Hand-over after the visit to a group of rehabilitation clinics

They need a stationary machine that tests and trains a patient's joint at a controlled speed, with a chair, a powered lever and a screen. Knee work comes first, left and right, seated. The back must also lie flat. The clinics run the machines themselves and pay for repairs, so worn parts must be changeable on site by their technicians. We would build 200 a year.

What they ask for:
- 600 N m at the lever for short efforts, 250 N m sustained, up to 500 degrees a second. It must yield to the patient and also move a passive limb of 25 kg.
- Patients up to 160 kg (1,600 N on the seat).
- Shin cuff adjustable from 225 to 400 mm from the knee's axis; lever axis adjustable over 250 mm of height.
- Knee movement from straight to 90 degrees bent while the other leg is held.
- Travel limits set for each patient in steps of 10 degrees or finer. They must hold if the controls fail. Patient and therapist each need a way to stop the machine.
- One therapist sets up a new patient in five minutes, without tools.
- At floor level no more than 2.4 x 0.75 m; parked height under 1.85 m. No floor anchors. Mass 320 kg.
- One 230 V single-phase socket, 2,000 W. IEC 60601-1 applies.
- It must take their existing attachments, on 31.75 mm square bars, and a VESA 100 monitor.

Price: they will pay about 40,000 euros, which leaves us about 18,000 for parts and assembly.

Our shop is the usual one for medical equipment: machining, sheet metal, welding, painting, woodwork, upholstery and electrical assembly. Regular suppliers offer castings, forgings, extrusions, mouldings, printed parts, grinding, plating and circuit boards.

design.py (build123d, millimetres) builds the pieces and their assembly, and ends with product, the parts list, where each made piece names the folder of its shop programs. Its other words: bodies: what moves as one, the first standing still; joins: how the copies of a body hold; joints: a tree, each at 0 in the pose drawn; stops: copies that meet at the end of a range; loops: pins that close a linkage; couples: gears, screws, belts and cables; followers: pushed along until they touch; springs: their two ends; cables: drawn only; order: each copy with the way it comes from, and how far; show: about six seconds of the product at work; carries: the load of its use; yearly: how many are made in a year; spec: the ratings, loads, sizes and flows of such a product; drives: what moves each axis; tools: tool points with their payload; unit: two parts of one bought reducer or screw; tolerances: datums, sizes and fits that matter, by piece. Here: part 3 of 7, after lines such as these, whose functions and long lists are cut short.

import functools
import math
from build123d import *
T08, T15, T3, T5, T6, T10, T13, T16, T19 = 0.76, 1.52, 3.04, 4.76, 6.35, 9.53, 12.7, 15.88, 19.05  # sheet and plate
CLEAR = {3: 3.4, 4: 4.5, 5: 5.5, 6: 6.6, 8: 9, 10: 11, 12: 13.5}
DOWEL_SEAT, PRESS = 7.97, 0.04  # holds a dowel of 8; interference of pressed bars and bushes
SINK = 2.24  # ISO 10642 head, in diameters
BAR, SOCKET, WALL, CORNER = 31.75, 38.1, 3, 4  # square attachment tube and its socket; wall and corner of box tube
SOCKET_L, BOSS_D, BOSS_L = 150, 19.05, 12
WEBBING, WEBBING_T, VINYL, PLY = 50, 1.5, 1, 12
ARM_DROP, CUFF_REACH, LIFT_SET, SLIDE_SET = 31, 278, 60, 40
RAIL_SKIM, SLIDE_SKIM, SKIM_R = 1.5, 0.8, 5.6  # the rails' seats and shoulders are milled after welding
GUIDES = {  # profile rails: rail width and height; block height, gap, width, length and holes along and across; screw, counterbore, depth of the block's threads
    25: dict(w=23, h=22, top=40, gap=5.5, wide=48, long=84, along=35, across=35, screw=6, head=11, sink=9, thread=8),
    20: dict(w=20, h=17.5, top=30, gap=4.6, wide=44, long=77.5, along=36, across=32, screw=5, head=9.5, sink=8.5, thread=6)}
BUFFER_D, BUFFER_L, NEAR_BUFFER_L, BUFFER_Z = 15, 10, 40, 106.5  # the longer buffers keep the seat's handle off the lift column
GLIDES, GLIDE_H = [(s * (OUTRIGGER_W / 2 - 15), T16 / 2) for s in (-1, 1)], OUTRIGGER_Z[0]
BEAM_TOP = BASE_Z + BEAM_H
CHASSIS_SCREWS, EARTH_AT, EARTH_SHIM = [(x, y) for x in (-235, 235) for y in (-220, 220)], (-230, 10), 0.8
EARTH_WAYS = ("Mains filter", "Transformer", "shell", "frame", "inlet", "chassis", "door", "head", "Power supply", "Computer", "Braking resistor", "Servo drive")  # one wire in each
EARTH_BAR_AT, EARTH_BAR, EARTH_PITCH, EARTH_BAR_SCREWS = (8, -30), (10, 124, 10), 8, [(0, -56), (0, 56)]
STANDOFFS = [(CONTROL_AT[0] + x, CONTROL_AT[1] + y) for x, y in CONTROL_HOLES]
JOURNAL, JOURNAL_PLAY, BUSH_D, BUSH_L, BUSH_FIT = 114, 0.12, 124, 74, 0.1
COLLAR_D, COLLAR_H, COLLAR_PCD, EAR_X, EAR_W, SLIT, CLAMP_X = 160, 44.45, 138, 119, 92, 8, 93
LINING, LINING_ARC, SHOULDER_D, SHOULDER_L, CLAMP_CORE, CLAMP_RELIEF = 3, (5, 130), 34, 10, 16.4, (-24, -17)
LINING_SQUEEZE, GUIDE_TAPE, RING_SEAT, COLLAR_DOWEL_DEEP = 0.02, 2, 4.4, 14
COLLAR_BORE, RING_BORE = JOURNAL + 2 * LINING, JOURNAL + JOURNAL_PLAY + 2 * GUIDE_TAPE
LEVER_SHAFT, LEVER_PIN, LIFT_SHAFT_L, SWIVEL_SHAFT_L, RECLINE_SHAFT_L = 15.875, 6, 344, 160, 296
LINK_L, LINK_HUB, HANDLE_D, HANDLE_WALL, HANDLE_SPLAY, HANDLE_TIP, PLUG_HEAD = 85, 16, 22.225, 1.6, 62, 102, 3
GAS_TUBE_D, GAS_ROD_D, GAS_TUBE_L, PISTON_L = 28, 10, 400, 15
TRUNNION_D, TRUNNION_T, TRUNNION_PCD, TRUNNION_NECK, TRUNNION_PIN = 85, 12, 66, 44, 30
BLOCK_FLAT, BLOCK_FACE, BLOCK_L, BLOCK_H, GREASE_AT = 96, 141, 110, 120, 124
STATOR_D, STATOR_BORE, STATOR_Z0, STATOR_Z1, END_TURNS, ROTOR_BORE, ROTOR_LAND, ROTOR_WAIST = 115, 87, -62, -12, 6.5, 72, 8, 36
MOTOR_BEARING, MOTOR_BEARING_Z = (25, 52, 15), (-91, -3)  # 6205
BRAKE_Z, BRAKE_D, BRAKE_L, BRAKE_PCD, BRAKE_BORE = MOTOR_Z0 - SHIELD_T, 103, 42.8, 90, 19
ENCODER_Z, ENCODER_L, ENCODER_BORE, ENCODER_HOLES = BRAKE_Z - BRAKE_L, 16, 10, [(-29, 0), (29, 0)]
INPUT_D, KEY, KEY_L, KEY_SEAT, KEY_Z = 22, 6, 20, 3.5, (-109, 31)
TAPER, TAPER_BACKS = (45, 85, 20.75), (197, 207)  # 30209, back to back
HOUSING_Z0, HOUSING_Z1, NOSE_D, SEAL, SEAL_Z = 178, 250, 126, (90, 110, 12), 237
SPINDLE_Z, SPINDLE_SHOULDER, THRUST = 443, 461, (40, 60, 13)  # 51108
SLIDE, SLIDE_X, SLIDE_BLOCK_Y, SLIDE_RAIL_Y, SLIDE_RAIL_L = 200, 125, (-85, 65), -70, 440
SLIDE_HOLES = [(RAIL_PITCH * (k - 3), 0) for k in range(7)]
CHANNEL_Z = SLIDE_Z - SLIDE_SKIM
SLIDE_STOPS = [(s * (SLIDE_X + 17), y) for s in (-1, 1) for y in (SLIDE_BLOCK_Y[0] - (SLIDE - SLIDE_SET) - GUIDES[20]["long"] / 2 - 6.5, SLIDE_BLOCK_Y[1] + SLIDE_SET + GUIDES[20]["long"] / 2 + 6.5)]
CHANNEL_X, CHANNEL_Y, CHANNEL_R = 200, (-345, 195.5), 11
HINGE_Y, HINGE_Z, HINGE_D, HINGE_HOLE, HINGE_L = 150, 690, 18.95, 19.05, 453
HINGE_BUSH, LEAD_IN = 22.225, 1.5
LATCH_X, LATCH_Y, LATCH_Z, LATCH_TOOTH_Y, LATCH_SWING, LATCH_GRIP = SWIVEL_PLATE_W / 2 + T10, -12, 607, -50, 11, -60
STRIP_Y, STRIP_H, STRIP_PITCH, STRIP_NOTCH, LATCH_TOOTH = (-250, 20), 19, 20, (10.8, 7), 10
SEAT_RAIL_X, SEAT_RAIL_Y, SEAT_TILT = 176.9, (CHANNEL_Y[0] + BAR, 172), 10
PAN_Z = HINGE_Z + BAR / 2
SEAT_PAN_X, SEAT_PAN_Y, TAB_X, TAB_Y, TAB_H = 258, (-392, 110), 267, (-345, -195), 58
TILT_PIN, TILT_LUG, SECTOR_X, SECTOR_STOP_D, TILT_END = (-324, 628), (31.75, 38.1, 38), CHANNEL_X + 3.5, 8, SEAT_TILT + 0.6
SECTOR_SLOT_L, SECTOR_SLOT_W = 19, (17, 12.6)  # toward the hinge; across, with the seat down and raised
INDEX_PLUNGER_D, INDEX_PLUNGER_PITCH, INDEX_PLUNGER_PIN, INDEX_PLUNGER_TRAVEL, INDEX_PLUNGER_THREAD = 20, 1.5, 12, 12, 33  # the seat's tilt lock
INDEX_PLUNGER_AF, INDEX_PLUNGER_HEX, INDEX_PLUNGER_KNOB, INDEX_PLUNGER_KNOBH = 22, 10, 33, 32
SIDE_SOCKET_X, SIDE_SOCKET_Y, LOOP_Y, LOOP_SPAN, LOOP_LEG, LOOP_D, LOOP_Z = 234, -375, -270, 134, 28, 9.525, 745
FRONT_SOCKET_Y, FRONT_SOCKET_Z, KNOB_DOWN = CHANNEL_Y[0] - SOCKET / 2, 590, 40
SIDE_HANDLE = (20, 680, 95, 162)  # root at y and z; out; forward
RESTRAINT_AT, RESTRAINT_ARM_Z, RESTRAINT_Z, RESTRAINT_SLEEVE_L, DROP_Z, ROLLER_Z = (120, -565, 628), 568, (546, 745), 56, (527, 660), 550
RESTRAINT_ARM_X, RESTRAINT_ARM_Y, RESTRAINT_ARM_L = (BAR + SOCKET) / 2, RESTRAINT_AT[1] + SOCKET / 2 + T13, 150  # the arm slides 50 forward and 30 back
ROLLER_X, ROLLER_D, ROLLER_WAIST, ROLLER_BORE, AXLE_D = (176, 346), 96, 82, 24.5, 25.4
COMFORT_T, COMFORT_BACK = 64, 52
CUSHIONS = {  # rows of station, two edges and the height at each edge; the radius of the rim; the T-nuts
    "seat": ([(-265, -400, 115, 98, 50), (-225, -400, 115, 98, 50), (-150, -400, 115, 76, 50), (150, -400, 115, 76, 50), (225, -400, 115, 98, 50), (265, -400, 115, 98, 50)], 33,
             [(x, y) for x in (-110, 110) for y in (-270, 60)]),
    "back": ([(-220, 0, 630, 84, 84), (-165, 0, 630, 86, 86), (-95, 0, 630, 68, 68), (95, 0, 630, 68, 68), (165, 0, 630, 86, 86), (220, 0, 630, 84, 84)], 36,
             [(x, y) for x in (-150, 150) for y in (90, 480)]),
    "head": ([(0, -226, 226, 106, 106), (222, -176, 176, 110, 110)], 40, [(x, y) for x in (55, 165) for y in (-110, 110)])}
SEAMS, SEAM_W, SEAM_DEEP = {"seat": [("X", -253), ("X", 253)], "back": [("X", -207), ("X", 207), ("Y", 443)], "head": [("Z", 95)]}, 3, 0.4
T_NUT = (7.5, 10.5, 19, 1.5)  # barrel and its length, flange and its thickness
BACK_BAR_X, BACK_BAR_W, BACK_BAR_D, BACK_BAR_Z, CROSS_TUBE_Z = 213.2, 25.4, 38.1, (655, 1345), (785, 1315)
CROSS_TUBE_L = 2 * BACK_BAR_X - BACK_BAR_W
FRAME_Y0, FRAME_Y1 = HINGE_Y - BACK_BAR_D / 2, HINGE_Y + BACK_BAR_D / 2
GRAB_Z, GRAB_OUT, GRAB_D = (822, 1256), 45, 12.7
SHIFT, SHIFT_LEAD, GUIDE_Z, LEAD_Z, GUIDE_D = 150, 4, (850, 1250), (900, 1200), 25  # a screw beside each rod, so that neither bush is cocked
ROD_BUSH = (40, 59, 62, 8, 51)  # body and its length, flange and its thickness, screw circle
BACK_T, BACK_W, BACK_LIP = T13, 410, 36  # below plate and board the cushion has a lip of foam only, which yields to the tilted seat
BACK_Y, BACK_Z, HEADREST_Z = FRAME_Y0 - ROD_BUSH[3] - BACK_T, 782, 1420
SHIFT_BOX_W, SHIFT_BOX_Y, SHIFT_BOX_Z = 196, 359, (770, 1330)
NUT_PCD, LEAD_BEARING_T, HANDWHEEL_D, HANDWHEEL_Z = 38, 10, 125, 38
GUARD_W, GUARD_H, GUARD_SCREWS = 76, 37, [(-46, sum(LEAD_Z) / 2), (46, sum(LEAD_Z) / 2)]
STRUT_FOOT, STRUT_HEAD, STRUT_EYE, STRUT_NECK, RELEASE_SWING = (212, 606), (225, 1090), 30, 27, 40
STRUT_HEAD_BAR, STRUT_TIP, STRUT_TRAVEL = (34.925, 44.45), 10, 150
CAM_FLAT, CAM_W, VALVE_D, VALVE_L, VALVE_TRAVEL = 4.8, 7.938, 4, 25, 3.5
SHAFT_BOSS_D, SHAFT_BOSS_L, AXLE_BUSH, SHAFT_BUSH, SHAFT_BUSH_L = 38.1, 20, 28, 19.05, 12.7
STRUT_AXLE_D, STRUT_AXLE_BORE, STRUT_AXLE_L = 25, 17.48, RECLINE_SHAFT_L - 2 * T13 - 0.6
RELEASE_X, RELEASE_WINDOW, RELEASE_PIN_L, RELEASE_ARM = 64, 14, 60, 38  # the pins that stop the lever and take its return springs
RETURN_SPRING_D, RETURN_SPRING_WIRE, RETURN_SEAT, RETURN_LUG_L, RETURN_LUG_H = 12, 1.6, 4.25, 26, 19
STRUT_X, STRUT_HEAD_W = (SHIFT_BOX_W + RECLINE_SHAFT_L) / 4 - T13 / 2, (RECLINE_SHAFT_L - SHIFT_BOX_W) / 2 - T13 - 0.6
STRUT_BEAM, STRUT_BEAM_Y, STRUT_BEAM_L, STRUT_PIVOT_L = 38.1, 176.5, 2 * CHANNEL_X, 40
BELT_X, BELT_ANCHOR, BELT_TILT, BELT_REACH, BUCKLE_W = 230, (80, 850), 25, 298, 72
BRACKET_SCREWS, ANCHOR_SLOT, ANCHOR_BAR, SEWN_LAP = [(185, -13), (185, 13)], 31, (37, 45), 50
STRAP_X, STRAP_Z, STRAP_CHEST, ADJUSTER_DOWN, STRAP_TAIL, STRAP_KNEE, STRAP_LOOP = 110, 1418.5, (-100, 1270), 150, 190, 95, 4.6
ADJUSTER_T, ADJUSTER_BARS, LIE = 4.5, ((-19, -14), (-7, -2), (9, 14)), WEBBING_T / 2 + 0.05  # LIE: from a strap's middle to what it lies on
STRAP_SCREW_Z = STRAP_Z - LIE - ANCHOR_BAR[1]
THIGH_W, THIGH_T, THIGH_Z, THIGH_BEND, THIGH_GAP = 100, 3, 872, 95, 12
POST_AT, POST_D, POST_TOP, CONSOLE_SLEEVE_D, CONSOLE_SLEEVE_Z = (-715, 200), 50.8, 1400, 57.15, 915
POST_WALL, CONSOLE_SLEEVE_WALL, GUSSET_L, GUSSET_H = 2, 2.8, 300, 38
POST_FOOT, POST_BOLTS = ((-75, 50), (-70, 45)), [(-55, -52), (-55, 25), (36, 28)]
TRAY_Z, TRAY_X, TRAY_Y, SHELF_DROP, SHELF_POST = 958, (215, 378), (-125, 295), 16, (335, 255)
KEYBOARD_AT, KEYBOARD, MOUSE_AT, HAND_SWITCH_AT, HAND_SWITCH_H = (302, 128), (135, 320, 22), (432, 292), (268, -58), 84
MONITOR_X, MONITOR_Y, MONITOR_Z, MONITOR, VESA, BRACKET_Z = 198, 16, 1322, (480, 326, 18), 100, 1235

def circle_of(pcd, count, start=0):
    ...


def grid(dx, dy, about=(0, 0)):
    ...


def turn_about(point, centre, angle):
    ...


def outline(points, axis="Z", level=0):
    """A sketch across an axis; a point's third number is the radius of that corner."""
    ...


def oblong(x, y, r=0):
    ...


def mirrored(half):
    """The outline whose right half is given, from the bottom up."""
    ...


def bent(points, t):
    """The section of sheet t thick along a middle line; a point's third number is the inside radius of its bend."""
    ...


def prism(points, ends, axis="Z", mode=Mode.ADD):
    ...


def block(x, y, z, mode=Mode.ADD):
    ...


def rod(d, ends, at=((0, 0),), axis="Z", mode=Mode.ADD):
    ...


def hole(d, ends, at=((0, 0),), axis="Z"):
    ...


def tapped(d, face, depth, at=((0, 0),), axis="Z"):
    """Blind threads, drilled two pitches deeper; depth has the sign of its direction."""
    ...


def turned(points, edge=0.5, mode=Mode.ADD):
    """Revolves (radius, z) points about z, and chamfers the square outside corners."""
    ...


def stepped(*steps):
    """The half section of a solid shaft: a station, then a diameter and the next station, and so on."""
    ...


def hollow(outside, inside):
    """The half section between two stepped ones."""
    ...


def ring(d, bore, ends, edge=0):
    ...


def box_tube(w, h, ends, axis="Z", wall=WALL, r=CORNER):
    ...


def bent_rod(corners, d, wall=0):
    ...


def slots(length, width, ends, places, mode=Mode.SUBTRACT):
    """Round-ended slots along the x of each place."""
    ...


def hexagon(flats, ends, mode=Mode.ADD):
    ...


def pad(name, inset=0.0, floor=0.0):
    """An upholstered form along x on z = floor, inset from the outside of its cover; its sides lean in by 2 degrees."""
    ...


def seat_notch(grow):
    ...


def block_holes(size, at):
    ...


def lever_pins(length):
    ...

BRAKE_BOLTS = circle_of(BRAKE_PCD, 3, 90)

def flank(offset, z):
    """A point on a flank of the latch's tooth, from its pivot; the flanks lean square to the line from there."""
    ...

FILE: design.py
# ================================================================ seat
SLIDE_SEATS = [oblong((s * (SLIDE_X - GUIDES[20]["w"] / 2), s * (SLIDE_X + GUIDES[20]["w"] / 2 + 1)), (SLIDE_RAIL_Y - SLIDE_RAIL_L / 2 - 6, SLIDE_RAIL_Y + SLIDE_RAIL_L / 2 + 6), SKIM_R) for s in (-1, 1)]
SLIDE_RAIL_HOLES = [(s * SLIDE_X, SLIDE_RAIL_Y + y) for s in (-1, 1) for y, _ in SLIDE_HOLES]


def seat_channel_blank():
    x, top, ear = CHANNEL_X - T6 / 2, PAN_Z - CHANNEL_Z, HINGE_Z + 28 - CHANNEL_Z
    with BuildPart() as channel:
        prism(bent([(-x, ear), (-x, T6 / 2, CHANNEL_R), (x, T6 / 2, CHANNEL_R), (x, ear)], T6), CHANNEL_Y, "Y")
        prism([(CHANNEL_Y[0], -1), (CHANNEL_Y[1], -1), (CHANNEL_Y[1], ear, 25), (HINGE_Y - 22, ear, 12), (HINGE_Y - 34, top, 6), (CHANNEL_Y[0], top, 6)], 3 * x, "X", Mode.INTERSECT)
        hole(HINGE_HOLE, 3 * x, [(HINGE_Y, HINGE_Z - CHANNEL_Z)], "X")
        prism(oblong(170, (CHANNEL_Y[0] + 55, CHANNEL_Y[1] - 65), 30), (0, T6), mode=Mode.SUBTRACT)
        hole(5, (0, T6), SLIDE_RAIL_HOLES)
        hole(CLEAR[8], (0, T6), SLIDE_STOPS)
    return channel.part


def make_seat_channel():
    with BuildPart() as channel:
        add(seat_channel_blank())
        for seat in SLIDE_SEATS:
            prism(seat, (0, SLIDE_SKIM), mode=Mode.SUBTRACT)
    return channel.part


def make_notch_strip():
    with BuildPart() as strip:
        block((0, T10), STRIP_Y, (-STRIP_H, 0))
        half, under = STRIP_NOTCH[0] / 2, CHANNEL_Z - STRIP_H - LATCH_Z
        notch = [flank(-half, under - 1), flank(half, under - 1), flank(half, under + STRIP_NOTCH[1]), flank(-half, under + STRIP_NOTCH[1])]
        for k in range(0, SLIDE + 1, STRIP_PITCH):
            prism([(y + LATCH_Y + SLIDE_SET - k, z + LATCH_Z - CHANNEL_Z) for y, z in notch], (0, T10), "X", Mode.SUBTRACT)
    return strip.part


def make_strut_beam():
    """Flush with the seat channel's rear edge and sides, and welded all round, so that its rear wall hangs from the channel's walls."""
    with BuildPart() as beam:
        box_tube(STRUT_BEAM, STRUT_BEAM, STRUT_BEAM_L, "X")
    return beam.part


def strut_fork(bore):
    """One side of the fork that holds a strut's foot; it is welded to the beam's back and underside."""
    back, under = STRUT_BEAM_Y + STRUT_BEAM / 2 - STRUT_FOOT[0], CHANNEL_Z - STRUT_BEAM - STRUT_FOOT[1]
    with BuildPart() as lug:
        prism([(back, under), (back, under + 33), (back + 8, under + 33, 4), (16, 8, 12), (16, -18, 16), (back - 33, under - 10, 4), (back - 33, under)], (0, T10))
        hole(bore, (0, T10))
    return lug.part


def make_strut_lug():
    return strut_fork(8)


def make_strut_cheek():
    return strut_fork(10.1)


def make_tilt_lug():
    with BuildPart() as lug:
        block((-TILT_LUG[0], 0), TILT_LUG[1], (-TILT_LUG[2], 0))
        hole(INDEX_PLUNGER_D, 3 * TILT_LUG[0], [(0, TILT_PIN[1] - CHANNEL_Z)], "X")
    return lug.part


def make_back_stop():
    """The back bar's tail meets its front when upright, and the bar lies on its top when flat."""
    with BuildPart() as stop:
        block(BACK_BAR_W, (0, T16), (-T16, 0))
    return stop.part


SIDE_HANDLE_PATH = [(0, 0, 0), (SIDE_HANDLE[2], 0, 0, 50), (SIDE_HANDLE[2], -SIDE_HANDLE[3], 0)]


def make_side_handle():
    with BuildPart() as handle:
        bent_rod(SIDE_HANDLE_PATH, HANDLE_D, HANDLE_WALL)
    return handle.part


def make_hinge_rod():
    with BuildPart() as pin:
        turned(stepped(-HINGE_L / 2, HINGE_D, HINGE_L / 2), LEAD_IN)
        for side in (-1, 1):
            tapped(8, side * HINGE_L / 2, -side * 17)
    return pin.part


def make_seat_rail():
    with BuildPart() as rail:
        box_tube(BAR, BAR, (SEAT_RAIL_Y[0] - HINGE_Y, SEAT_RAIL_Y[1] - HINGE_Y), "Y")
        hole(HINGE_BUSH, BAR, axis="X")
    return rail.part


def make_seat_front_tube():
    with BuildPart() as tube:
        box_tube(BAR, BAR, 2 * SEAT_RAIL_X + BAR, "X")
    return tube.part


def make_seat_pan():
    x = TAB_X + T3 / 2
    with BuildPart() as pan:
        prism(oblong(2 * SEAT_PAN_X, SEAT_PAN_Y, 22), (0, T3))
        prism(bent([(-x, TAB_H), (-x, T3 / 2, T3), (x, T3 / 2, T3), (x, TAB_H)], T3), TAB_Y, "Y")
        fillet(pan.edges().filter_by(Axis.X).group_by(Axis.Z)[-1], 12)
        block(SOCKET + 1, (SEAT_PAN_Y[0], CHANNEL_Y[0] + 0.5), (0, T3), Mode.SUBTRACT)
        prism(oblong(180, (-150, 80), 30), (0, T3), mode=Mode.SUBTRACT)
        hole(CLEAR[6], (0, T3), CUSHIONS["seat"][2])
    return pan.part


TILT_HOLES = [TILT_PIN, turn_about(TILT_PIN, (HINGE_Y, HINGE_Z), SEAT_TILT)]
TILT_STOP = turn_about((TILT_PIN[0], CHANNEL_Z - TILT_LUG[2] - SECTOR_STOP_D / 2), (HINGE_Y, HINGE_Z), TILT_END)


def make_tilt_sector():
    """The pin finds its slots though the weldments stray by 2.5 any way: down, the seat lies on the channel; raised, it is lifted past the slot and settles on the pin."""
    (y0, z0), (y1, z1) = TILT_PIN, TILT_STOP
    with BuildPart() as sector:
        prism([(-21, PAN_Z - z0), (-21, -10, 200), (y1 - y0 - 18, z1 - z0 - 14, 8), (y1 - y0 + 22, z1 - z0 - 14, 8), (19, -10, 200), (19, PAN_Z - z0)], (0, T6))
        for (y, z), width in zip(TILT_HOLES, SECTOR_SLOT_W):
            slots(SECTOR_SLOT_L, width, (0, T6), [Pos(y - y0, z - z0) * Rot(0, 0, math.degrees(math.atan2(HINGE_Z - z, HINGE_Y - y)))])
        hole(SECTOR_STOP_D, (0, T6), [(y1 - y0, z1 - z0)])
    return sector.part


def make_socket():
    with BuildPart() as socket:
        box_tube(SOCKET, SOCKET, (0, SOCKET_L))
        hole(CLEAR[8], (0, SOCKET), [(0, KNOB_DOWN)], "X")
    return socket.part


def make_knob_boss():
    with BuildPart() as boss:
        ring(BOSS_D, 8, (0, BOSS_L))
    return boss.part


LOOP_PATH = [(0, -LOOP_SPAN / 2, 0), (0, -LOOP_SPAN / 2, LOOP_LEG, 16), (0, LOOP_SPAN / 2, LOOP_LEG, 16), (0, LOOP_SPAN / 2, 0)]


def make_strap_loop():
    with BuildPart() as loop:
        bent_rod(LOOP_PATH, LOOP_D)
    return loop.part


def cushion_board(name, lip=0):
    rows, rim, nuts = CUSHIONS[name]
    first, last, inset = rows[0], rows[-1], VINYL + 2.5
    near = max(lip, inset)
    with BuildPart() as board:
        prism([(first[0] + inset, first[1] + near, rim), (last[0] - inset, last[1] + near, rim), (last[0] - inset, last[2] - inset, rim), (first[0] + inset, first[2] - inset, rim)], (0, PLY))
        if name == "seat":
            prism(seat_notch(inset), (0, PLY), mode=Mode.SUBTRACT)
        hole(T_NUT[0], (0, PLY), nuts)
        hole(T_NUT[2] + 0.5, (PLY - T_NUT[3], PLY), nuts)
    return board.part


def cushion_form(name, inset, floor):
    with BuildPart() as form:
        add(pad(name, inset, floor))
        if name == "seat":
            prism(seat_notch(inset), (-5, 200), mode=Mode.SUBTRACT)
    return form.part


def cushion_cover(name):
    with BuildPart() as cover:
        add(cushion_form(name, 0, 0))
        add(cushion_form(name, VINYL, -1), mode=Mode.SUBTRACT)
        with BuildPart(mode=Mode.SUBTRACT):  # the seams
            for axis, level in SEAMS[name]:
                prism(oblong(1500, 1500), (level - SEAM_W / 2, level + SEAM_W / 2), axis)
            add(pad(name, SEAM_DEEP, -1), mode=Mode.SUBTRACT)
    return cover.part


def make_seat_board():
    return cushion_board("seat")


def make_seat_foam():
    return cushion_form("seat", VINYL, PLY)


def make_seat_cover():
    return cushion_cover("seat")


SIDE_LOOP_X, CENTRE_LOOP_Z = TAB_X + T3 + LOOP_LEG, PAN_Z + T3 + LOOP_LEG


def make_thigh_strap():
    """Padded webbing over the thigh. Each end is turned round the bar of a loop and laid back over the top, on 190 mm of hook-and-loop tape."""
    off, lap, high = (LOOP_D + THIGH_T) / 2, THIGH_T + 0.1, THIGH_Z - CENTRE_LOOP_Z
    middle, halves = -SIDE_LOOP_X / 2, []
    for out, x, low in ((-1, off - SIDE_LOOP_X, LOOP_Z - off - CENTRE_LOOP_Z), (1, -off, -off)):
        end = [(lap, 26, 4), (2 * off + 0.1, 13, 4), (2 * off + 0.1, 0, 4), (0, 0, 4)]
        halves.append([(middle + out * THIGH_GAP / 2, high + lap), (x + out * lap, high + lap, THIGH_BEND + lap), *[(x + out * p[0], low + p[1], p[2]) for p in end], (x, high, THIGH_BEND)])
    with BuildPart() as webbing:
        prism(bent(halves[0] + halves[1][::-1], THIGH_T), THIGH_W, "Y")
    return webbing.part


# ================================================================ restraint for the other leg
def make_restraint_post():
    with BuildPart() as post:
        box_tube(BAR, BAR, (0, RESTRAINT_Z[1] - RESTRAINT_Z[0]))
    return post.part


def make_restraint_arm():
    """It slides fore and aft in a socket on the post's side. For the other leg it is turned half over, and the drop tube goes in from above."""
    with BuildPart() as arm:
        box_tube(BAR, BAR, (0, RESTRAINT_ARM_L))
    return arm.part


def make_restraint_link():
    """Across the arm's end; it holds the roller's sleeve out of the shin pad's way."""
    x, z, half = RESTRAINT_AT[0] - RESTRAINT_ARM_X, RESTRAINT_AT[2] - RESTRAINT_ARM_Z, BAR / 2 + 5
    with BuildPart() as link:
        prism([(-half, -half, 6), (half, -half, 10), (x + BAR / 2, z - half, 6), (x + BAR / 2, z + half, 4), (x - half, z + half, 10), (-half, half, 10)], (0, T13))
    return link.part


def make_restraint_sleeve():
    with BuildPart() as sleeve:
        box_tube(SOCKET, SOCKET, RESTRAINT_SLEEVE_L)
        hole(CLEAR[8], (-SOCKET, 0), axis="Y")
    return sleeve.part


def make_drop_tube():
    with BuildPart() as tube:
        box_tube(BAR, BAR, (DROP_Z[0] - ROLLER_Z, DROP_Z[1] - ROLLER_Z))
    return tube.part


def make_roller_axle():
    with BuildPart() as axle:
        ring(AXLE_D, AXLE_D - 2 * WALL, (0, ROLLER_X[1] - RESTRAINT_AT[0] - BAR / 2))
    return axle.part


def make_comfort_pad():
    """A soft pad that lies between shin and roller and curls round the roller's end."""
    end = ROLLER_X[1] - ROLLER_X[0]
    with BuildPart() as cushion:
        prism([(-22, 30, 34), (end - 20, -4, 12), (end - 24, -62, 27), (end + 42, -62, 30), (end + 42, 44, 62), (-4, 112, 36)], COMFORT_T)
        fillet(cushion.edges().group_by(Axis.Z)[0] + cushion.edges().group_by(Axis.Z)[-1], 24)
    return cushion.part


# ================================================================ backrest
def make_back_bar():
    z0, z1 = (z - HINGE_Z for z in BACK_BAR_Z)
    with BuildPart() as bar:
        box_tube(BACK_BAR_W, BACK_BAR_D, (z0, z1))
        hole(HINGE_BUSH, BACK_BAR_W, axis="X")
    return bar.part


def make_cross_tube():
    with BuildPart() as tube:
        box_tube(BACK_BAR_D, BACK_BAR_D, CROSS_TUBE_L, "X")
    return tube.part

GRAB_PATH = [(0, 0, 0), (GRAB_OUT, 0, 0, 20), (GRAB_OUT, 0, GRAB_Z[1] - GRAB_Z[0], 20), (0, 0, GRAB_Z[1] - GRAB_Z[0])]


def make_grab_rail():
    with BuildPart() as rail:
        bent_rod(GRAB_PATH, GRAB_D)
    return rail.part


ROD_BUSH_SCREWS = [(x, z + y) for z in GUIDE_Z for x, y in circle_of(ROD_BUSH[4], 4, 45)]


def make_guide_plate():
    z0 = CROSS_TUBE_Z[0] + BACK_BAR_D / 2
    with BuildPart() as plate:
        block(120, (0, CROSS_TUBE_Z[1] - BACK_BAR_D / 2 - z0), (0, T6))
        hole(ROD_BUSH[0] + 0.5, (0, T6), [(0, z - z0) for z in GUIDE_Z])
        hole(5, (0, T6), [(x, z - z0) for x, z in ROD_BUSH_SCREWS])
    return plate.part


LEAD_BEARING_SCREWS = [(x, z) for z in LEAD_Z for x in (-26, 26)]


def make_shift_box():
    z0, top = SHIFT_BOX_Z[0], SHIFT_BOX_Z[1] - SHIFT_BOX_Z[0] - T5 / 2
    with BuildPart() as box:
        prism(bent([(-T5 / 2, 0), (-T5 / 2, top, T5), (FRAME_Y1 - SHIFT_BOX_Y, top)], T5), SHIFT_BOX_W - 2 * T3, "X")
        hole(28.4, 3 * T5, [(0, z - z0) for z in LEAD_Z], "Y")
        hole(20, 3 * T5, [(0, z - z0) for z in GUIDE_Z], "Y")  # the key's way to the carriers' screws
        hole(CLEAR[6], 3 * T5, [(x, z - z0) for x, z in LEAD_BEARING_SCREWS], "Y")
        hole(4, 3 * T5, [(x, z - z0) for x, z in GUARD_SCREWS], "Y")
    return box.part


def make_belt_guard():
    centres = LEAD_Z[1] - LEAD_Z[0]
    side, end, top, brim = (GUARD_W - T15) / 2, (centres + GUARD_W + 6) / 2, GUARD_H - T15 / 2, GUARD_SCREWS[1][0] + 7
    with BuildPart() as guard:
        prism(bent([(-brim, T15 / 2), (-side, T15 / 2, 2), (-side, top, 2), (side, top, 2), (side, T15 / 2, 2), (brim, T15 / 2)], T15), centres + GUARD_W - 6, "Y")
        prism(bent([(-end, 2), (-end, top, 2), (end, top, 2), (end, 2)], T15), GUARD_W - 10, "X")
        hole(CLEAR[4], (0, T15), [(x, 0) for x, _ in GUARD_SCREWS])
        hole(14, (0, GUARD_H), [(0, centres / 2)])
    return guard.part


def make_shift_box_side():
    with BuildPart() as side:
        prism([(FRAME_Y1, SHIFT_BOX_Z[0]), (SHIFT_BOX_Y, SHIFT_BOX_Z[0]), (SHIFT_BOX_Y, SHIFT_BOX_Z[1], 2 * T5), (FRAME_Y1, SHIFT_BOX_Z[1])], T3)
        hole(SHAFT_BOSS_D + 0.2, T3, [STRUT_HEAD])
    return side.part


def make_shaft_boss():
    with BuildPart() as boss:
        ring(SHAFT_BOSS_D, AXLE_BUSH, SHAFT_BOSS_L)
    return boss.part


NUT_SCREWS = circle_of(NUT_PCD, 4, 45)


def make_nut_carrier():
    with BuildPart() as carrier:
        prism(oblong(56, (GUIDE_Z[0] - LEAD_Z[0] - 22, 28), 14), (0, T16))
        hole(28.5, (0, T16))
        hole(5, (0, T16), NUT_SCREWS)
        hole(CLEAR[10], (0, T16), [(0, GUIDE_Z[0] - LEAD_Z[0])])
    return carrier.part


def make_lead_bearing():
    with BuildPart() as bearing:
        turned(hollow((-T5, 28, 0, 68, LEAD_BEARING_T), (-T5, 12.05, LEAD_BEARING_T)))
        hole(CLEAR[6], (0, LEAD_BEARING_T), [(x, 0) for x, _ in LEAD_BEARING_SCREWS[:2]])
    return bearing.part


RELEASE_PINS = [(0, s * RELEASE_X) for s in (-1, 1)]


def make_recline_shaft():
    """It turns inside the strut axle, free of the struts' load. Each valve pin lies on a flat, whose edge pushes it in by 2.9 when the lever is lifted."""
    with BuildPart() as shaft:
        turned(stepped(-RECLINE_SHAFT_L / 2, LEVER_SHAFT, RECLINE_SHAFT_L / 2), LEAD_IN)
        hole(LEVER_PIN, 2 * LEVER_SHAFT, lever_pins(RECLINE_SHAFT_L), "X")
        for z in (-STRUT_X, STRUT_X):
            block(LEVER_SHAFT, (-LEVER_SHAFT, -CAM_FLAT), (z - CAM_W / 2, z + CAM_W / 2), Mode.SUBTRACT)
        with Locations(Rot(0, 0, -RELEASE_SWING / 2)):
            hole(LEVER_PIN, 2 * LEVER_SHAFT, RELEASE_PINS, "X")
    return shaft.part


def make_strut_axle():
    """It carries both struts, whose rod ends key it to their heads; its windows are the stops of the recline lever."""
    end = STRUT_AXLE_L / 2
    with BuildPart() as axle:
        turned(hollow((-end, STRUT_AXLE_D - 0.05, end), (-end, SHAFT_BUSH, SHAFT_BUSH_L - end, STRUT_AXLE_BORE, end - SHAFT_BUSH_L, SHAFT_BUSH, end)))
        hole(RELEASE_WINDOW, 2 * STRUT_AXLE_D, RELEASE_PINS, "X")
        hole(GAS_ROD_D + 0.1, (-STRUT_AXLE_D, 0), [(0, -STRUT_X), (0, STRUT_X)], "Y")
    return axle.part


RETURN_EYE = (RETURN_LUG_L - 7, 5 - RETURN_LUG_H / 2)


def make_return_lug():
    """On the upper cross tube, for the hook of a return spring."""
    with BuildPart() as lug:
        prism([(0, -RETURN_LUG_H / 2), (RETURN_LUG_L, -RETURN_LUG_H / 2, 4), (RETURN_LUG_L, 0, 6), (0, RETURN_LUG_H / 2)], T3)
        hole(4, T3, [RETURN_EYE])
    return lug.part


def make_strut_head():
    """The strut's rod is screwed through it into the wall of the axle."""
    with BuildPart() as head:
        block(STRUT_HEAD_W, STRUT_HEAD_BAR[0], (-STRUT_NECK, STRUT_HEAD_BAR[1] - STRUT_NECK))
        hole(STRUT_AXLE_D, STRUT_HEAD_W, axis="X")
        hole(GAS_ROD_D, (-STRUT_NECK, 0))
    return head.part


STRUT_LEAN = math.degrees(math.atan2(STRUT_HEAD[0] - STRUT_FOOT[0], STRUT_HEAD[1] - STRUT_FOOT[1]))
RETURN_HOOKS = (turn_about((STRUT_HEAD[0] - RELEASE_ARM, STRUT_HEAD[1]), STRUT_HEAD, -STRUT_LEAN - RELEASE_SWING / 2), (FRAME_Y1 + RETURN_EYE[0], CROSS_TUBE_Z[1] - RETURN_LUG_H / 2))
RETURN_SPRING_L = math.dist(*RETURN_HOOKS) - RETURN_SEAT


def make_return_spring():
    """The two bring the recline lever back with 3.7 to 5 N m, against 1.8 at most of friction and its own weight."""
    with BuildPart() as spring:
        ring(RETURN_SPRING_D, RETURN_SPRING_D - 2 * RETURN_SPRING_WIRE, (0, RETURN_SPRING_L))
    return spring.part


HEADREST_SCREWS = [(y, HEADREST_Z - BACK_Z + x) for x, y in CUSHIONS["head"][2]]


def make_back_plate():
    top, strap = HEADREST_Z - BACK_Z, STRAP_Z - BACK_Z
    with BuildPart() as plate:
        prism(mirrored([(BACK_W / 2, BACK_LIP, 6), (BACK_W / 2, top + 20, 40), (150, top + 208, 26)]), (-BACK_T, 0))
        hole(CLEAR[6], (-BACK_T, 0), CUSHIONS["back"][2] + HEADREST_SCREWS)
        hole(CLEAR[12], (-BACK_T, 0), [(0, z - BACK_Z) for z in GUIDE_Z])
        prism(oblong(150, (top + 45, top + 170), 25), (-BACK_T, 0), mode=Mode.SUBTRACT)
        for s in (-1, 1):
            hole(8, (-BACK_T, 0), [(s * STRAP_X, STRAP_SCREW_Z - BACK_Z), *[(s * x, BELT_ANCHOR[1] + z - BACK_Z) for x, z in BRACKET_SCREWS]])
            prism(oblong((s * 50, s * 175), (GUIDE_Z[0] + 75 - BACK_Z, GUIDE_Z[1] - 45 - BACK_Z), 25), (-BACK_T, 0), mode=Mode.SUBTRACT)
            prism(oblong((s * STRAP_X - 28, s * STRAP_X + 28), (strap - 16, strap + 6), 3), (-BACK_T, 0), mode=Mode.SUBTRACT)
    return plate.part


def make_belt_bracket():
    x, y = BELT_X + T5 / 2, BACK_Y + BACK_T + T5 / 2 - BELT_ANCHOR[0]
    with BuildPart() as bracket:
        prism(bent([(BRACKET_SCREWS[0][0] - 17, y), (x, y, 8), (x, -16)], T5), WEBBING)
        fillet(bracket.edges().filter_by(Axis.X).group_by(Axis.Y)[0], 12)
        hole(CLEAR[8], (y - T5, y + T5), BRACKET_SCREWS, "Y")
        hole(CLEAR[8], (x - T5, x + T5), axis="X")
    return bracket.part


def make_back_board():
    with BuildPart() as board:
        add(cushion_board("back", BACK_LIP))
        hole(24, (0, PLY), [(0, z - BACK_Z) for z in GUIDE_Z])  # room for the guide rods' screws
    return board.part


def make_back_foam():
    return cushion_form("back", VINYL, PLY)


def make_back_cover():
    return cushion_cover("back")


def make_headrest_board():
    return cushion_board("head")


def make_headrest_foam():
    return cushion_form("head", VINYL, PLY)


def make_headrest_cover():
    return cushion_cover("head")


def eye(bar, deep, lap):
    """Webbing turned round a bar of that thickness and depth, from its tail on: along from the bar's bearing edge, and out from the main run."""
    near, far, closed = WEBBING_T + 0.1, bar + 2 * LIE, deep + 2 + 1.3 * bar
    return [(closed + lap, near), (closed, near, 3), (deep + 2, far, 3), (-LIE, far, WEBBING_T), (-LIE, 0, WEBBING_T)]


def make_lap_belt():
    """One end is sewn shut round its anchor plate; the other runs through the chest strap's loop and round the buckle's bar, which grips it at any length."""
    x = BELT_X + 2 * T5 + LIE
    anchor = [(x - p[1], -ANCHOR_BAR[0] - p[0], *p[2:]) for p in eye(T5, ANCHOR_BAR[1] - ANCHOR_BAR[0], SEWN_LAP)]
    buckle = [(-9, 0, 1.5), (-9, -7, 1.5), (100, -7)]
    with BuildPart() as belt:
        prism(bent([*anchor, (x, -BELT_REACH, 85), *[(BUCKLE_W / 2 + p[0], p[1] - BELT_REACH, *p[2:]) for p in buckle]], WEBBING_T), WEBBING)
    return belt.part


def on_belt(up, back=0.0):
    """A point before the lap belt, in the chair's y and z."""
    return turn_about((BELT_ANCHOR[0] - BELT_REACH - STRAP_LOOP / 2 + back, BELT_ANCHOR[1] + up), BELT_ANCHOR, -BELT_TILT)


def on_strap(down, out):
    """A point beside the shoulder strap's straight run, from the middle of its adjuster."""
    start = Vector(*STRAP_CHEST)
    along = (Vector(*on_belt(STRAP_KNEE)) - start).normalized()
    return tuple(start + along * (ADJUSTER_DOWN + down) + Vector(along.Y, -along.X) * out)[:2]


def strap(line):
    with BuildPart() as webbing:
        prism(bent([(p[0] - BACK_Y, p[1] - STRAP_Z, *p[2:]) for p in line], WEBBING_T), WEBBING, "X")
    return webbing.part


def make_shoulder_strap():
    """Sewn shut round its anchor plate and round the adjuster's top bar."""
    start, end = ADJUSTER_BARS[0]
    anchor = [(BACK_Y + BACK_T + T5 - p[0], STRAP_Z - p[1], *p[2:]) for p in eye(ANCHOR_BAR[1] - ANCHOR_BAR[0], T5, SEWN_LAP)]
    adjuster = [(*on_strap(end - p[0], p[1]), *p[2:]) for p in eye(ADJUSTER_T, end - start, SEWN_LAP)]
    return strap([*anchor, (8, STRAP_Z, 45), (*STRAP_CHEST, 200), *adjuster[::-1]])


def make_chest_strap():
    """Its lower end is sewn to a loop, through which the lap belt runs freely. The other goes round the adjuster's middle bar and back under its last one,
    which pinches it; the free tail is pulled to tighten the harness."""
    start, end = ADJUSTER_BARS[1]
    tail, *loop = [(*on_strap(start + p[0], p[1]), *p[2:]) for p in eye(ADJUSTER_T, end - start, SEWN_LAP)]
    under, sewn = -WEBBING / 2 - LIE - 0.15, WEBBING_T + 0.1
    runner = [(*on_belt(under), WEBBING_T), (*on_belt(under, STRAP_LOOP), WEBBING_T), (*on_belt(30, STRAP_LOOP), 3), (*on_belt(40, sewn), 3), on_belt(80, sewn)]
    return strap([on_strap(STRAP_TAIL, 36), (*tail, 60), *loop, (*on_belt(STRAP_KNEE), 100), *runner])


# ================================================================ console
def make_post_foot():
    with BuildPart() as foot:
        prism(oblong(*POST_FOOT, 6), (0, T13))
        hole(CLEAR[8], (0, T13), POST_BOLTS)
    return foot.part


def make_post():
    with BuildPart() as post:
        ring(POST_D, POST_D - 2 * POST_WALL, (0, POST_TOP - T10 - T13 - BEAM_TOP))
    return post.part


CONSOLE_KNOB_Z = 1080


def make_console_sleeve():
    with BuildPart() as sleeve:
        ring(CONSOLE_SLEEVE_D, CONSOLE_SLEEVE_D - 2 * CONSOLE_SLEEVE_WALL, (0, POST_TOP - CONSOLE_SLEEVE_Z))
        hole(CLEAR[8], (-POST_D, 0), [(0, CONSOLE_KNOB_Z - CONSOLE_SLEEVE_Z)], "X")
    return sleeve.part


def make_sleeve_cap():
    with BuildPart() as cap:
        ring(CONSOLE_SLEEVE_D, 10.4, (0, T10))
    return cap.part


def make_post_plug():
    with BuildPart() as plug:
        ring(POST_D - 1, 8, (-T10, 0))
    return plug.part


def make_tray():
    (x0, x1), (y0, y1) = TRAY_X, TRAY_Y
    with BuildPart() as tray:
        prism([(-45, -45, 40), (x0, -45, 20), (x0, y0, 20), (x1, y0, 20), (x1, y1, 20), (x0, y1, 20), (x0, 110, 30), (60, 45, 60), (-45, 45, 40)], (0, T5))
        hole(CONSOLE_SLEEVE_D + 0.2, (0, T5))
        hole(25, (0, T5), [HAND_SWITCH_AT])
    return tray.part


def make_tray_gusset():
    with BuildPart() as gusset:
        prism([(0, 0), (0, -GUSSET_H), (GUSSET_L, -8, 4), (GUSSET_L, 0)], T5)
    return gusset.part


def make_shelf_post():
    with BuildPart() as post:
        rod(25.4, (0, SHELF_DROP))
    return post.part


def make_mouse_shelf():
    with BuildPart() as shelf:
        prism(oblong((-25, 160), (-25, 90), 25), (0, T3))
    return shelf.part


def make_monitor_bracket():
    x, middle = MONITOR_X - T5 / 2, MONITOR_Z - BRACKET_Z
    with BuildPart() as bracket:
        prism(bent([(-45, T5 / 2), (x, T5 / 2, 6), (x, middle + 62)], T5), (MONITOR_Y - 62, MONITOR_Y + 62), "Y")
        fillet(bracket.edges().filter_by(Axis.Z).group_by(Axis.X)[0] + bracket.edges().filter_by(Axis.X).group_by(Axis.Z)[-1], 10)
        hole(CONSOLE_SLEEVE_D + 0.2, (0, T5))
        hole(CLEAR[4], (x - T5, x + T5), grid(VESA, VESA, (MONITOR_Y, middle)), "X")  # VESA 100
    return bracket.part


# ================================================================ standard parts
HEADS = {"ISO4762": {3: (5.5, 3), 4: (7, 4), 5: (8.5, 5), 6: (10, 6), 8: (13, 8), 10: (16, 10), 12: (18, 12)},
         "ISO7380": {3: (5.7, 1.65), 4: (7.6, 2.2), 5: (9.5, 2.75), 6: (10.5, 3.3), 8: (14, 4.4)}, "ISO7045": {3: (5.6, 2.4)}, "TAPPING": {2.2: (4.2, 1.8)}}
NUTS = {"ISO4035 M12": (18, 6), "ISO4032 M8": (13, 6.8), "ISO4032 M5": (8, 4.7)}
# Screws in the head and the lever, and all that serve as pivots or stops, go in with thread locker.
STANDARD = {  # name: standard and size, and how many
    "Foot nut": ("ISO4035 M12", 8), "Coupling bolt": ("ISO4762 M10x25", 4), "Outrigger bolt": ("ISO4762 M10x30", 4), "Rail screw": ("ISO4762 M6x20", 36),
    "Deck screw": ("ISO10642 M6x20", 4), "Spring spigot": ("ISO4762 M5x6", 4), "Rack screw": ("ISO4762 M5x25", 2), "Kick screw": ("ISO10642 M6x25", 2),
    "Block screw": ("ISO10642 M6x20", 16), "Pawl screw": ("ISO10642 M6x20", 2), "Carriage screw": ("ISO4762 M8x25", 8), "Chair bolt": ("ISO4762 M12x25", 6),
    "Keeper screw": ("ISO4762 M10x20", 1), "Pedestal bolt": ("ISO4762 M12x25", 6), "Lift collar screw": ("ISO4762 M8x65", 3), "Clamp nut screw": ("ISO4762 M4x16", 4), "Post bolt": ("ISO4762 M8x25", 3),
    "Post nut": ("ISO4032 M8", 3), "Earth nut": ("ISO4032 M5", 3), "Hatch screw": ("ISO7380 M4x8", 6), "Guard screw": ("ISO7380 M4x6", 2), "Slide stop nut": ("ISO4032 M8", 4),
    "Chassis screw": ("ISO4762 M5x10", 4), "Earth screw": ("ISO4762 M5x10", 3), "Earth bar screw": ("ISO4762 M5x16", 2), "Unit screw": ("ISO4762 M4x8", 20), "Board screw": ("ISO7045 M3x6", len(STANDOFFS)), "Side screw": ("ISO7380 M5x10", 8),
    "Lid screw": ("ISO7380 M4x16", 4), "Nose screw": ("ISO7380 M5x10", 2), "Clip screw": ("ISO7380 M5x8", 2), "Door screw": ("ISO7380 M4x8", 6), "Fan screw": ("ISO7380 M4x8", 4), "Inlet screw": ("ISO7380 M4x8", 4),
    "Gas spring nut": ("ISO4032 M8", 1), "Yoke bolt": ("ISO4762 M10x30", 4), "Trunnion screw": ("ISO4762 M6x20", 12),
    "Balance pin": ("ISO2338 8x30", 1), "Sensor dowel": ("ISO2338 8x16", 1), "Brush screw": ("ISO4762 M4x55", 2), "Button screw": ("ISO7380 M3x8", 2),
    "Saddle bolt": ("ISO4762 M10x40", 8), "Disc screw": ("ISO10642 M8x20", 4), "Motor bolt": ("ISO4762 M8x20", 4),
    "Shield screw": ("ISO4762 M5x30", 4), "Brake screw": ("ISO4762 M5x50", 3), "Encoder screw": ("ISO4762 M3x6", 2), "Reducer bolt": ("ISO4762 M8x25", 8),
    "Sensor bolt": ("ISO4762 M10x35", 8), "Read head screw": ("ISO4762 M3x16", 2), "Dial dowel": ("ISO2338 8x40", 2), "Dial screw": ("ISO10642 M6x45", 6),
    "Cap screw": ("ISO7380 M4x10", 3), "Amplifier screw": ("TAPPING 2.2x6.5", 2), "Hub dowel": ("ISO2338 10x20", 2), "Hub screw": ("ISO4762 M8x25", 6),
    "Stop screw": ("ISO4762 M6x16", 4), "Barrel screw": ("ISO4762 M3x8", 4), "Shin screw": ("ISO4762 M10x20", 1), "Swivel collar screw": ("ISO4762 M8x65", 3),
    "Slide block screw": ("ISO4762 M5x18", 16), "Slide rail screw": ("ISO4762 M5x16", 14), "Slide stop": ("ISO4762 M8x16", 4),
    "Hinge screw": ("ISO4762 M8x16", 2), "Seat screw": ("ISO7380 M6x12", 4), "Rod bush screw": ("ISO4762 M5x10", 8),
    "Guide screw": ("ISO4762 M12x30", 2), "Carrier screw": ("ISO4762 M10x30", 2), "Lead nut screw": ("ISO4762 M5x20", 8), "Lead bearing screw": ("ISO4762 M6x20", 4),
    "Cushion screw": ("ISO7380 M6x20", 8), "Strap screw": ("ISO7380 M8x16", 6), "Anchor screw": ("ISO7380 M8x20", 2), "Anchor nut": ("ISO4032 M8", 2), "Monitor screw": ("ISO4762 M4x12", 4)}


@functools.cache
def make_standard(name):
    kind, size = name.split()
    d, *length = (float(v) for v in size.lstrip("M").split("x"))
    with BuildPart() as part:
        if name in NUTS:
            hexagon(NUTS[name][0], (0, NUTS[name][1]))
            hole(d, (0, NUTS[name][1]))
        elif kind == "ISO2338":
            turned(stepped(0, d, length[0]), 0.4)
        else:
            wide, high = HEADS[kind][d] if kind in HEADS else (SINK * d, 0)
            head = {"ISO4762": [(d / 2, 0), (wide / 2, 0), (wide / 2, high, d / 10)], "ISO10642": [(d / 2, (d - wide) / 2), (wide / 2, 0)]}.get(
                kind, [(d / 2, 0), (wide / 2, 0), (wide / 2, high / 5), (0.38 * wide, 0.75 * high), (0.25 * wide, high)])
            turned([(0, -length[0]), (0.4 * d, -length[0]), (d / 2, d / 10 - length[0]), *head, (0, high)], 0)
            hexagon(0.8 * d if kind == "ISO4762" else 0.6 * d, (high - 0.35 * d, high), Mode.SUBTRACT)
    return part.part


def standard(name):
    return make_standard(STANDARD[name][0])


def plain(*steps):
    with BuildPart() as part:
        turned(stepped(*steps), 0)
    return part.part


def sleeve_of(outside, inside):
    with BuildPart() as part:
        turned(hollow(outside, inside), 0)
    return part.part


def rail_section(size, play=0.0):
    w, h = GUIDES[size]["w"] / 2 + play, GUIDES[size]["h"]
    return mirrored([(w, 0), (w, 0.3 * h), (w - 3, 0.45 * h), (w - 3, 0.6 * h), (w, 0.75 * h), (w, h + play)])


def make_profile_rail(size, length, holes):
    guide = GUIDES[size]
    with BuildPart() as rail:
        prism(rail_section(size), length, "X")
        hole(guide["screw"] + 1, (0, guide["h"]), holes)
        hole(guide["head"], (guide["h"] - guide["sink"], guide["h"]), holes)
    return rail.part


def make_rail_block(size):
    guide = GUIDES[size]
    with BuildPart() as block_:
        block(guide["long"], guide["wide"], (guide["gap"], guide["top"]))
        prism(rail_section(size, 0.04), guide["long"], "X", Mode.SUBTRACT)
        hole(guide["screw"], (guide["top"] - guide["thread"], guide["top"]), block_holes(size, [(0, 0)]))
    return block_.part


FOOT_H = 28


def make_levelling_foot():
    with BuildPart() as foot:
        turned([(0, -FOOT_H), (25, -FOOT_H), (25, 4 - FOOT_H), (10, -14), (6, -12), (6, 50), (0, 50)], 0)
        hexagon(17, (-7, 0))
    return foot.part


def make_glide():
    return plain(0, 30, 8, 8, GLIDE_H + 16)


def make_pin(d, length):
    return make_standard(f"ISO2338 {d}x{length}")


def make_buffer(length):
    return plain(-10, 4, 0, BUFFER_D, length)


def make_shoulder_screw(length):
    with BuildPart() as screw_:
        turned(stepped(-13, 8, 0, 10, length, 16, length + 7), 0)
        hexagon(5, (length + 3, length + 7), Mode.SUBTRACT)
    return screw_.part


def make_spring_pin(d=LEVER_PIN, length=30):
    with BuildPart() as pin:
        ring(d, 0.6 * d, length)
        block(0.12 * d, (-d, 0), length, Mode.SUBTRACT)
    return pin.part


def make_anchor_pin(length, d=5):
    return plain(-length, d, -6.2, d - 1.8, -3.8, d, 0)


def make_star_knob(stud):
    with BuildPart() as knob:
        turned([(0, -stud), (4, -stud), (4, 0), (7, 0), (7, 13), (20, 15, 2), (20, 26, 4), (0, 26)], 0)
        hole(11, (10, 26), circle_of(43, 7))
    return knob.part


def make_grip(d, stud, wide, high):
    with BuildPart() as grip:
        turned([(0, -stud), (d / 2, -stud), (d / 2, 0), (wide / 2, 0, 2), (wide / 2, high, 6), (0, high)], 0)
    return grip.part


PLUNGER_THREAD, PLUNGER_TRAVEL = 26, 8


def make_plunger_body():
    with BuildPart() as body:
        rod(16, (-PLUNGER_THREAD, 0))
        hexagon(19, (0, 8))
        hole(8.05, (-PLUNGER_THREAD, 8))
    return body.part


def make_plunger_pin():
    tip = -PLUNGER_THREAD - PLUNGER_TRAVEL
    with BuildPart() as pin:
        turned([(0, tip), (3.4, tip), (3.98, tip + 0.6), (3.98, 8), (8, 8), (8, 22, 3), (15.5, 27, 2), (15.5, 37, 5), (0, 37)], 0)
    return pin.part


def make_index_plunger_body():
    with BuildPart() as body:
        Cylinder(INDEX_PLUNGER_D / 2, INDEX_PLUNGER_THREAD, align=(Align.CENTER, Align.CENTER, Align.MAX))
        chamfer(body.edges().group_by(Axis.Z)[0], 0.6 * INDEX_PLUNGER_PITCH)
        with BuildSketch():
            RegularPolygon(INDEX_PLUNGER_AF / 2, 6, major_radius=False)
        extrude(amount=INDEX_PLUNGER_HEX)
        Cylinder(INDEX_PLUNGER_PIN / 2 + 0.03, 4 * INDEX_PLUNGER_THREAD, mode=Mode.SUBTRACT)
    return body.part


def make_index_plunger_plunger():
    low, r = INDEX_PLUNGER_HEX + 0.3, INDEX_PLUNGER_KNOB / 2  # the knob's underside
    with BuildPart() as plunger:
        with Locations((0, 0, -INDEX_PLUNGER_THREAD - INDEX_PLUNGER_TRAVEL)):
            Cylinder(INDEX_PLUNGER_PIN / 2, INDEX_PLUNGER_THREAD + INDEX_PLUNGER_TRAVEL + low + 1, align=(Align.CENTER, Align.CENTER, Align.MIN))
        chamfer(plunger.edges().group_by(Axis.Z)[0], 0.08 * INDEX_PLUNGER_PIN)
        with BuildSketch(Plane.XZ):
            with BuildLine():
                neck = Spline((0.62 * r, low), (0.94 * r, low + 0.55 * INDEX_PLUNGER_KNOBH), tangents=((-0.1, 1), (1, 0.9)))
                rim = ThreePointArc(neck @ 1, (r, low + 0.65 * INDEX_PLUNGER_KNOBH), (0.93 * r, low + 0.76 * INDEX_PLUNGER_KNOBH))
                crown = Spline(rim @ 1, (0, low + INDEX_PLUNGER_KNOBH), tangents=((-0.6, 0.5), (-1, 0)))
                Polyline(crown @ 1, (0, low), neck @ 0)
            make_face()
        revolve(axis=Axis.Z)
    return plunger.part


RIB_GRIP, PLUG_RIBS = 0.3, (-11, -7.5, -4)  # a plug's ribs are wider than its tube's bore


def make_tube_plug(w, h):
    with BuildPart() as plug:
        prism(oblong(w, h, CORNER), (0, 4))
        prism(oblong(w - 2 * WALL - 3, h - 2 * WALL - 3, 1), (-13, 0))
        for z in PLUG_RIBS:
            prism(oblong(w - 2 * (WALL - RIB_GRIP), h - 2 * (WALL - RIB_GRIP), CORNER - WALL + RIB_GRIP), (z, z + 1))
    return plug.part


def make_round_plug(d, wall):
    with BuildPart() as plug:
        turned([(0, -13), (d / 2 - wall - 1.5, -13), (d / 2 - wall - 1.5, 0), (d / 2, 0), (d / 2, PLUG_HEAD, 2), (0, PLUG_HEAD)], 0)
        for z in PLUG_RIBS:
            rod(d - 2 * (wall - RIB_GRIP), (z, z + 1))
    return plug.part


def make_clamp_lining():
    """One of a collar's two shoes; the collar's fixed back stays bare."""
    with BuildPart() as lining:
        revolve(Rot(0, 0, LINING_ARC[0]) * outline(oblong((JOURNAL / 2 - LINING_SQUEEZE, COLLAR_BORE / 2 - 0.02), COLLAR_H - 1), "Y"), Axis.Z, LINING_ARC[1] - LINING_ARC[0])
    return lining.part


def make_plain_bush(seat, bore, length):
    with BuildPart() as bush:
        ring(seat + PRESS, bore, length, 0.5)
    return bush.part


def make_tee_nut():
    return sleeve_of((-T_NUT[1], T_NUT[0], 0, T_NUT[2], T_NUT[3]), (-T_NUT[1], 6, T_NUT[3]))


def make_weld_nut(d, flats, high):
    with BuildPart() as nut:
        hexagon(flats, (0, high))
        hole(d, (0, high))
    return nut.part


def make_earth_lug():
    with BuildPart() as lug:
        slots(20, 9.5, (0, EARTH_SHIM), [Pos(-5.25, 0)], Mode.ADD)
        rod(5.5, (-22, -10), [(0, 2.75)], "X")
        hole(5.3, (0, EARTH_SHIM))
    return lug.part


EARTH_TUNNELS = [(0, EARTH_PITCH * (k - (len(EARTH_WAYS) - 1) / 2)) for k in range(len(EARTH_WAYS))]


def make_earth_bar():
    width, length, height = EARTH_BAR
    with BuildPart() as bar:
        block(width, length, (0, height))
        rod(6, (width / 2, width / 2 + 3), [(y, height / 2) for _, y in EARTH_TUNNELS], "X")
        hole(4, (2, height), EARTH_TUNNELS)
        hole(CLEAR[5], (0, height), EARTH_BAR_SCREWS)
    return bar.part


def make_trunnion_bush():
    """The grease comes round the outer groove, however the bush is turned, and through two holes into the inner one."""
    z = GREASE_AT - BLOCK_FACE
    with BuildPart() as bush:
        turned(hollow((-24, TRUNNION_PIN + 4, z - 2.5, TRUNNION_PIN + 3, z + 2.5, TRUNNION_PIN + 4, 0, 42, 2), (-24, TRUNNION_PIN + 0.04, z - 2.5, TRUNNION_PIN + 1, z + 2.5, TRUNNION_PIN + 0.04, 2)), 0)
        hole(4, 2 * TRUNNION_PIN, [(0, z)], "X")
    return bush.part


def make_grease_cup():
    return plain(-8, 8, 0, 12, 8, 20, 20)


def make_thrust_race():
    return sleeve_of((0, THRUST[1] - 1, 4, THRUST[1] - 4, 9), (0, THRUST[0], 4, THRUST[0] + 4, 9))


def make_thrust_washer():
    return sleeve_of((9, THRUST[1], THRUST[2]), (9, THRUST[0] + 2, THRUST[2]))


def make_taper_cup():
    with BuildPart() as cup:
        turned([(34.5, 0), (TAPER[1] / 2, 0), (TAPER[1] / 2, 16), (38.8, 16)], 0)
    return cup.part


def make_taper_cone():
    with BuildPart() as cone:
        turned([(TAPER[0] / 2, 1.75), (34.95, 1.75), (38.78, 16), (38.78, 18), (31.5, 19), (31.5, TAPER[2]), (TAPER[0] / 2, TAPER[2])], 0)
    return cone.part


def make_outer_ring():
    return sleeve_of((0, MOTOR_BEARING[1], MOTOR_BEARING[2]), (0, 33.8, MOTOR_BEARING[2]))


def make_inner_ring():
    return sleeve_of((0, 33.6, MOTOR_BEARING[2]), (0, MOTOR_BEARING[0], MOTOR_BEARING[2]))


def make_slotted_nut():
    with BuildPart() as nut:
        ring(65, TAPER[0], (-10, 0))
        with PolarLocations(32.5, 4):
            Box(5, 6, 20, mode=Mode.SUBTRACT)
    return nut.part


def make_shaft_seal():
    with BuildPart() as seal:
        turned([(SEAL[1] / 2, 0), (SEAL[1] / 2, SEAL[2]), (SEAL[0] / 2, SEAL[2]), (SEAL[0] / 2, 3), (SEAL[0] / 2 + 3, 3), (SEAL[0] / 2 + 3, 9), (SEAL[1] / 2 - 2.5, 9), (SEAL[1] / 2 - 2.5, 0)], 0)
    return seal.part


def make_key():
    with BuildPart() as key:
        slots(KEY_L, KEY, (0, KEY), [Pos()], Mode.ADD)
    return key.part


# ================================================================ bought units of the head, by station
def make_stator():
    with BuildPart() as stator:
        ring(STATOR_D, STATOR_BORE, (STATOR_Z0, STATOR_Z1))
        ring(STATOR_D - 6, STATOR_BORE + 2, (STATOR_Z0 - END_TURNS, STATOR_Z1 + END_TURNS))
    return stator.part


def make_rotor():
    return sleeve_of((STATOR_Z0, STATOR_BORE - 1.2, STATOR_Z1), (STATOR_Z0, ROTOR_BORE, STATOR_Z1))


def keyway(bore, ends):
    block((0, bore / 2 + 2.8), KEY + 0.02, ends, Mode.SUBTRACT)


def make_brake():
    with BuildPart() as brake:
        turned(hollow((ENCODER_Z, BRAKE_D, BRAKE_Z), (ENCODER_Z, 31, BRAKE_Z - 7, 78, BRAKE_Z)), 0)
        hole(5.3, (ENCODER_Z, BRAKE_Z), BRAKE_BOLTS)
        hole(3, (ENCODER_Z, ENCODER_Z + 7), ENCODER_HOLES)
    return brake.part
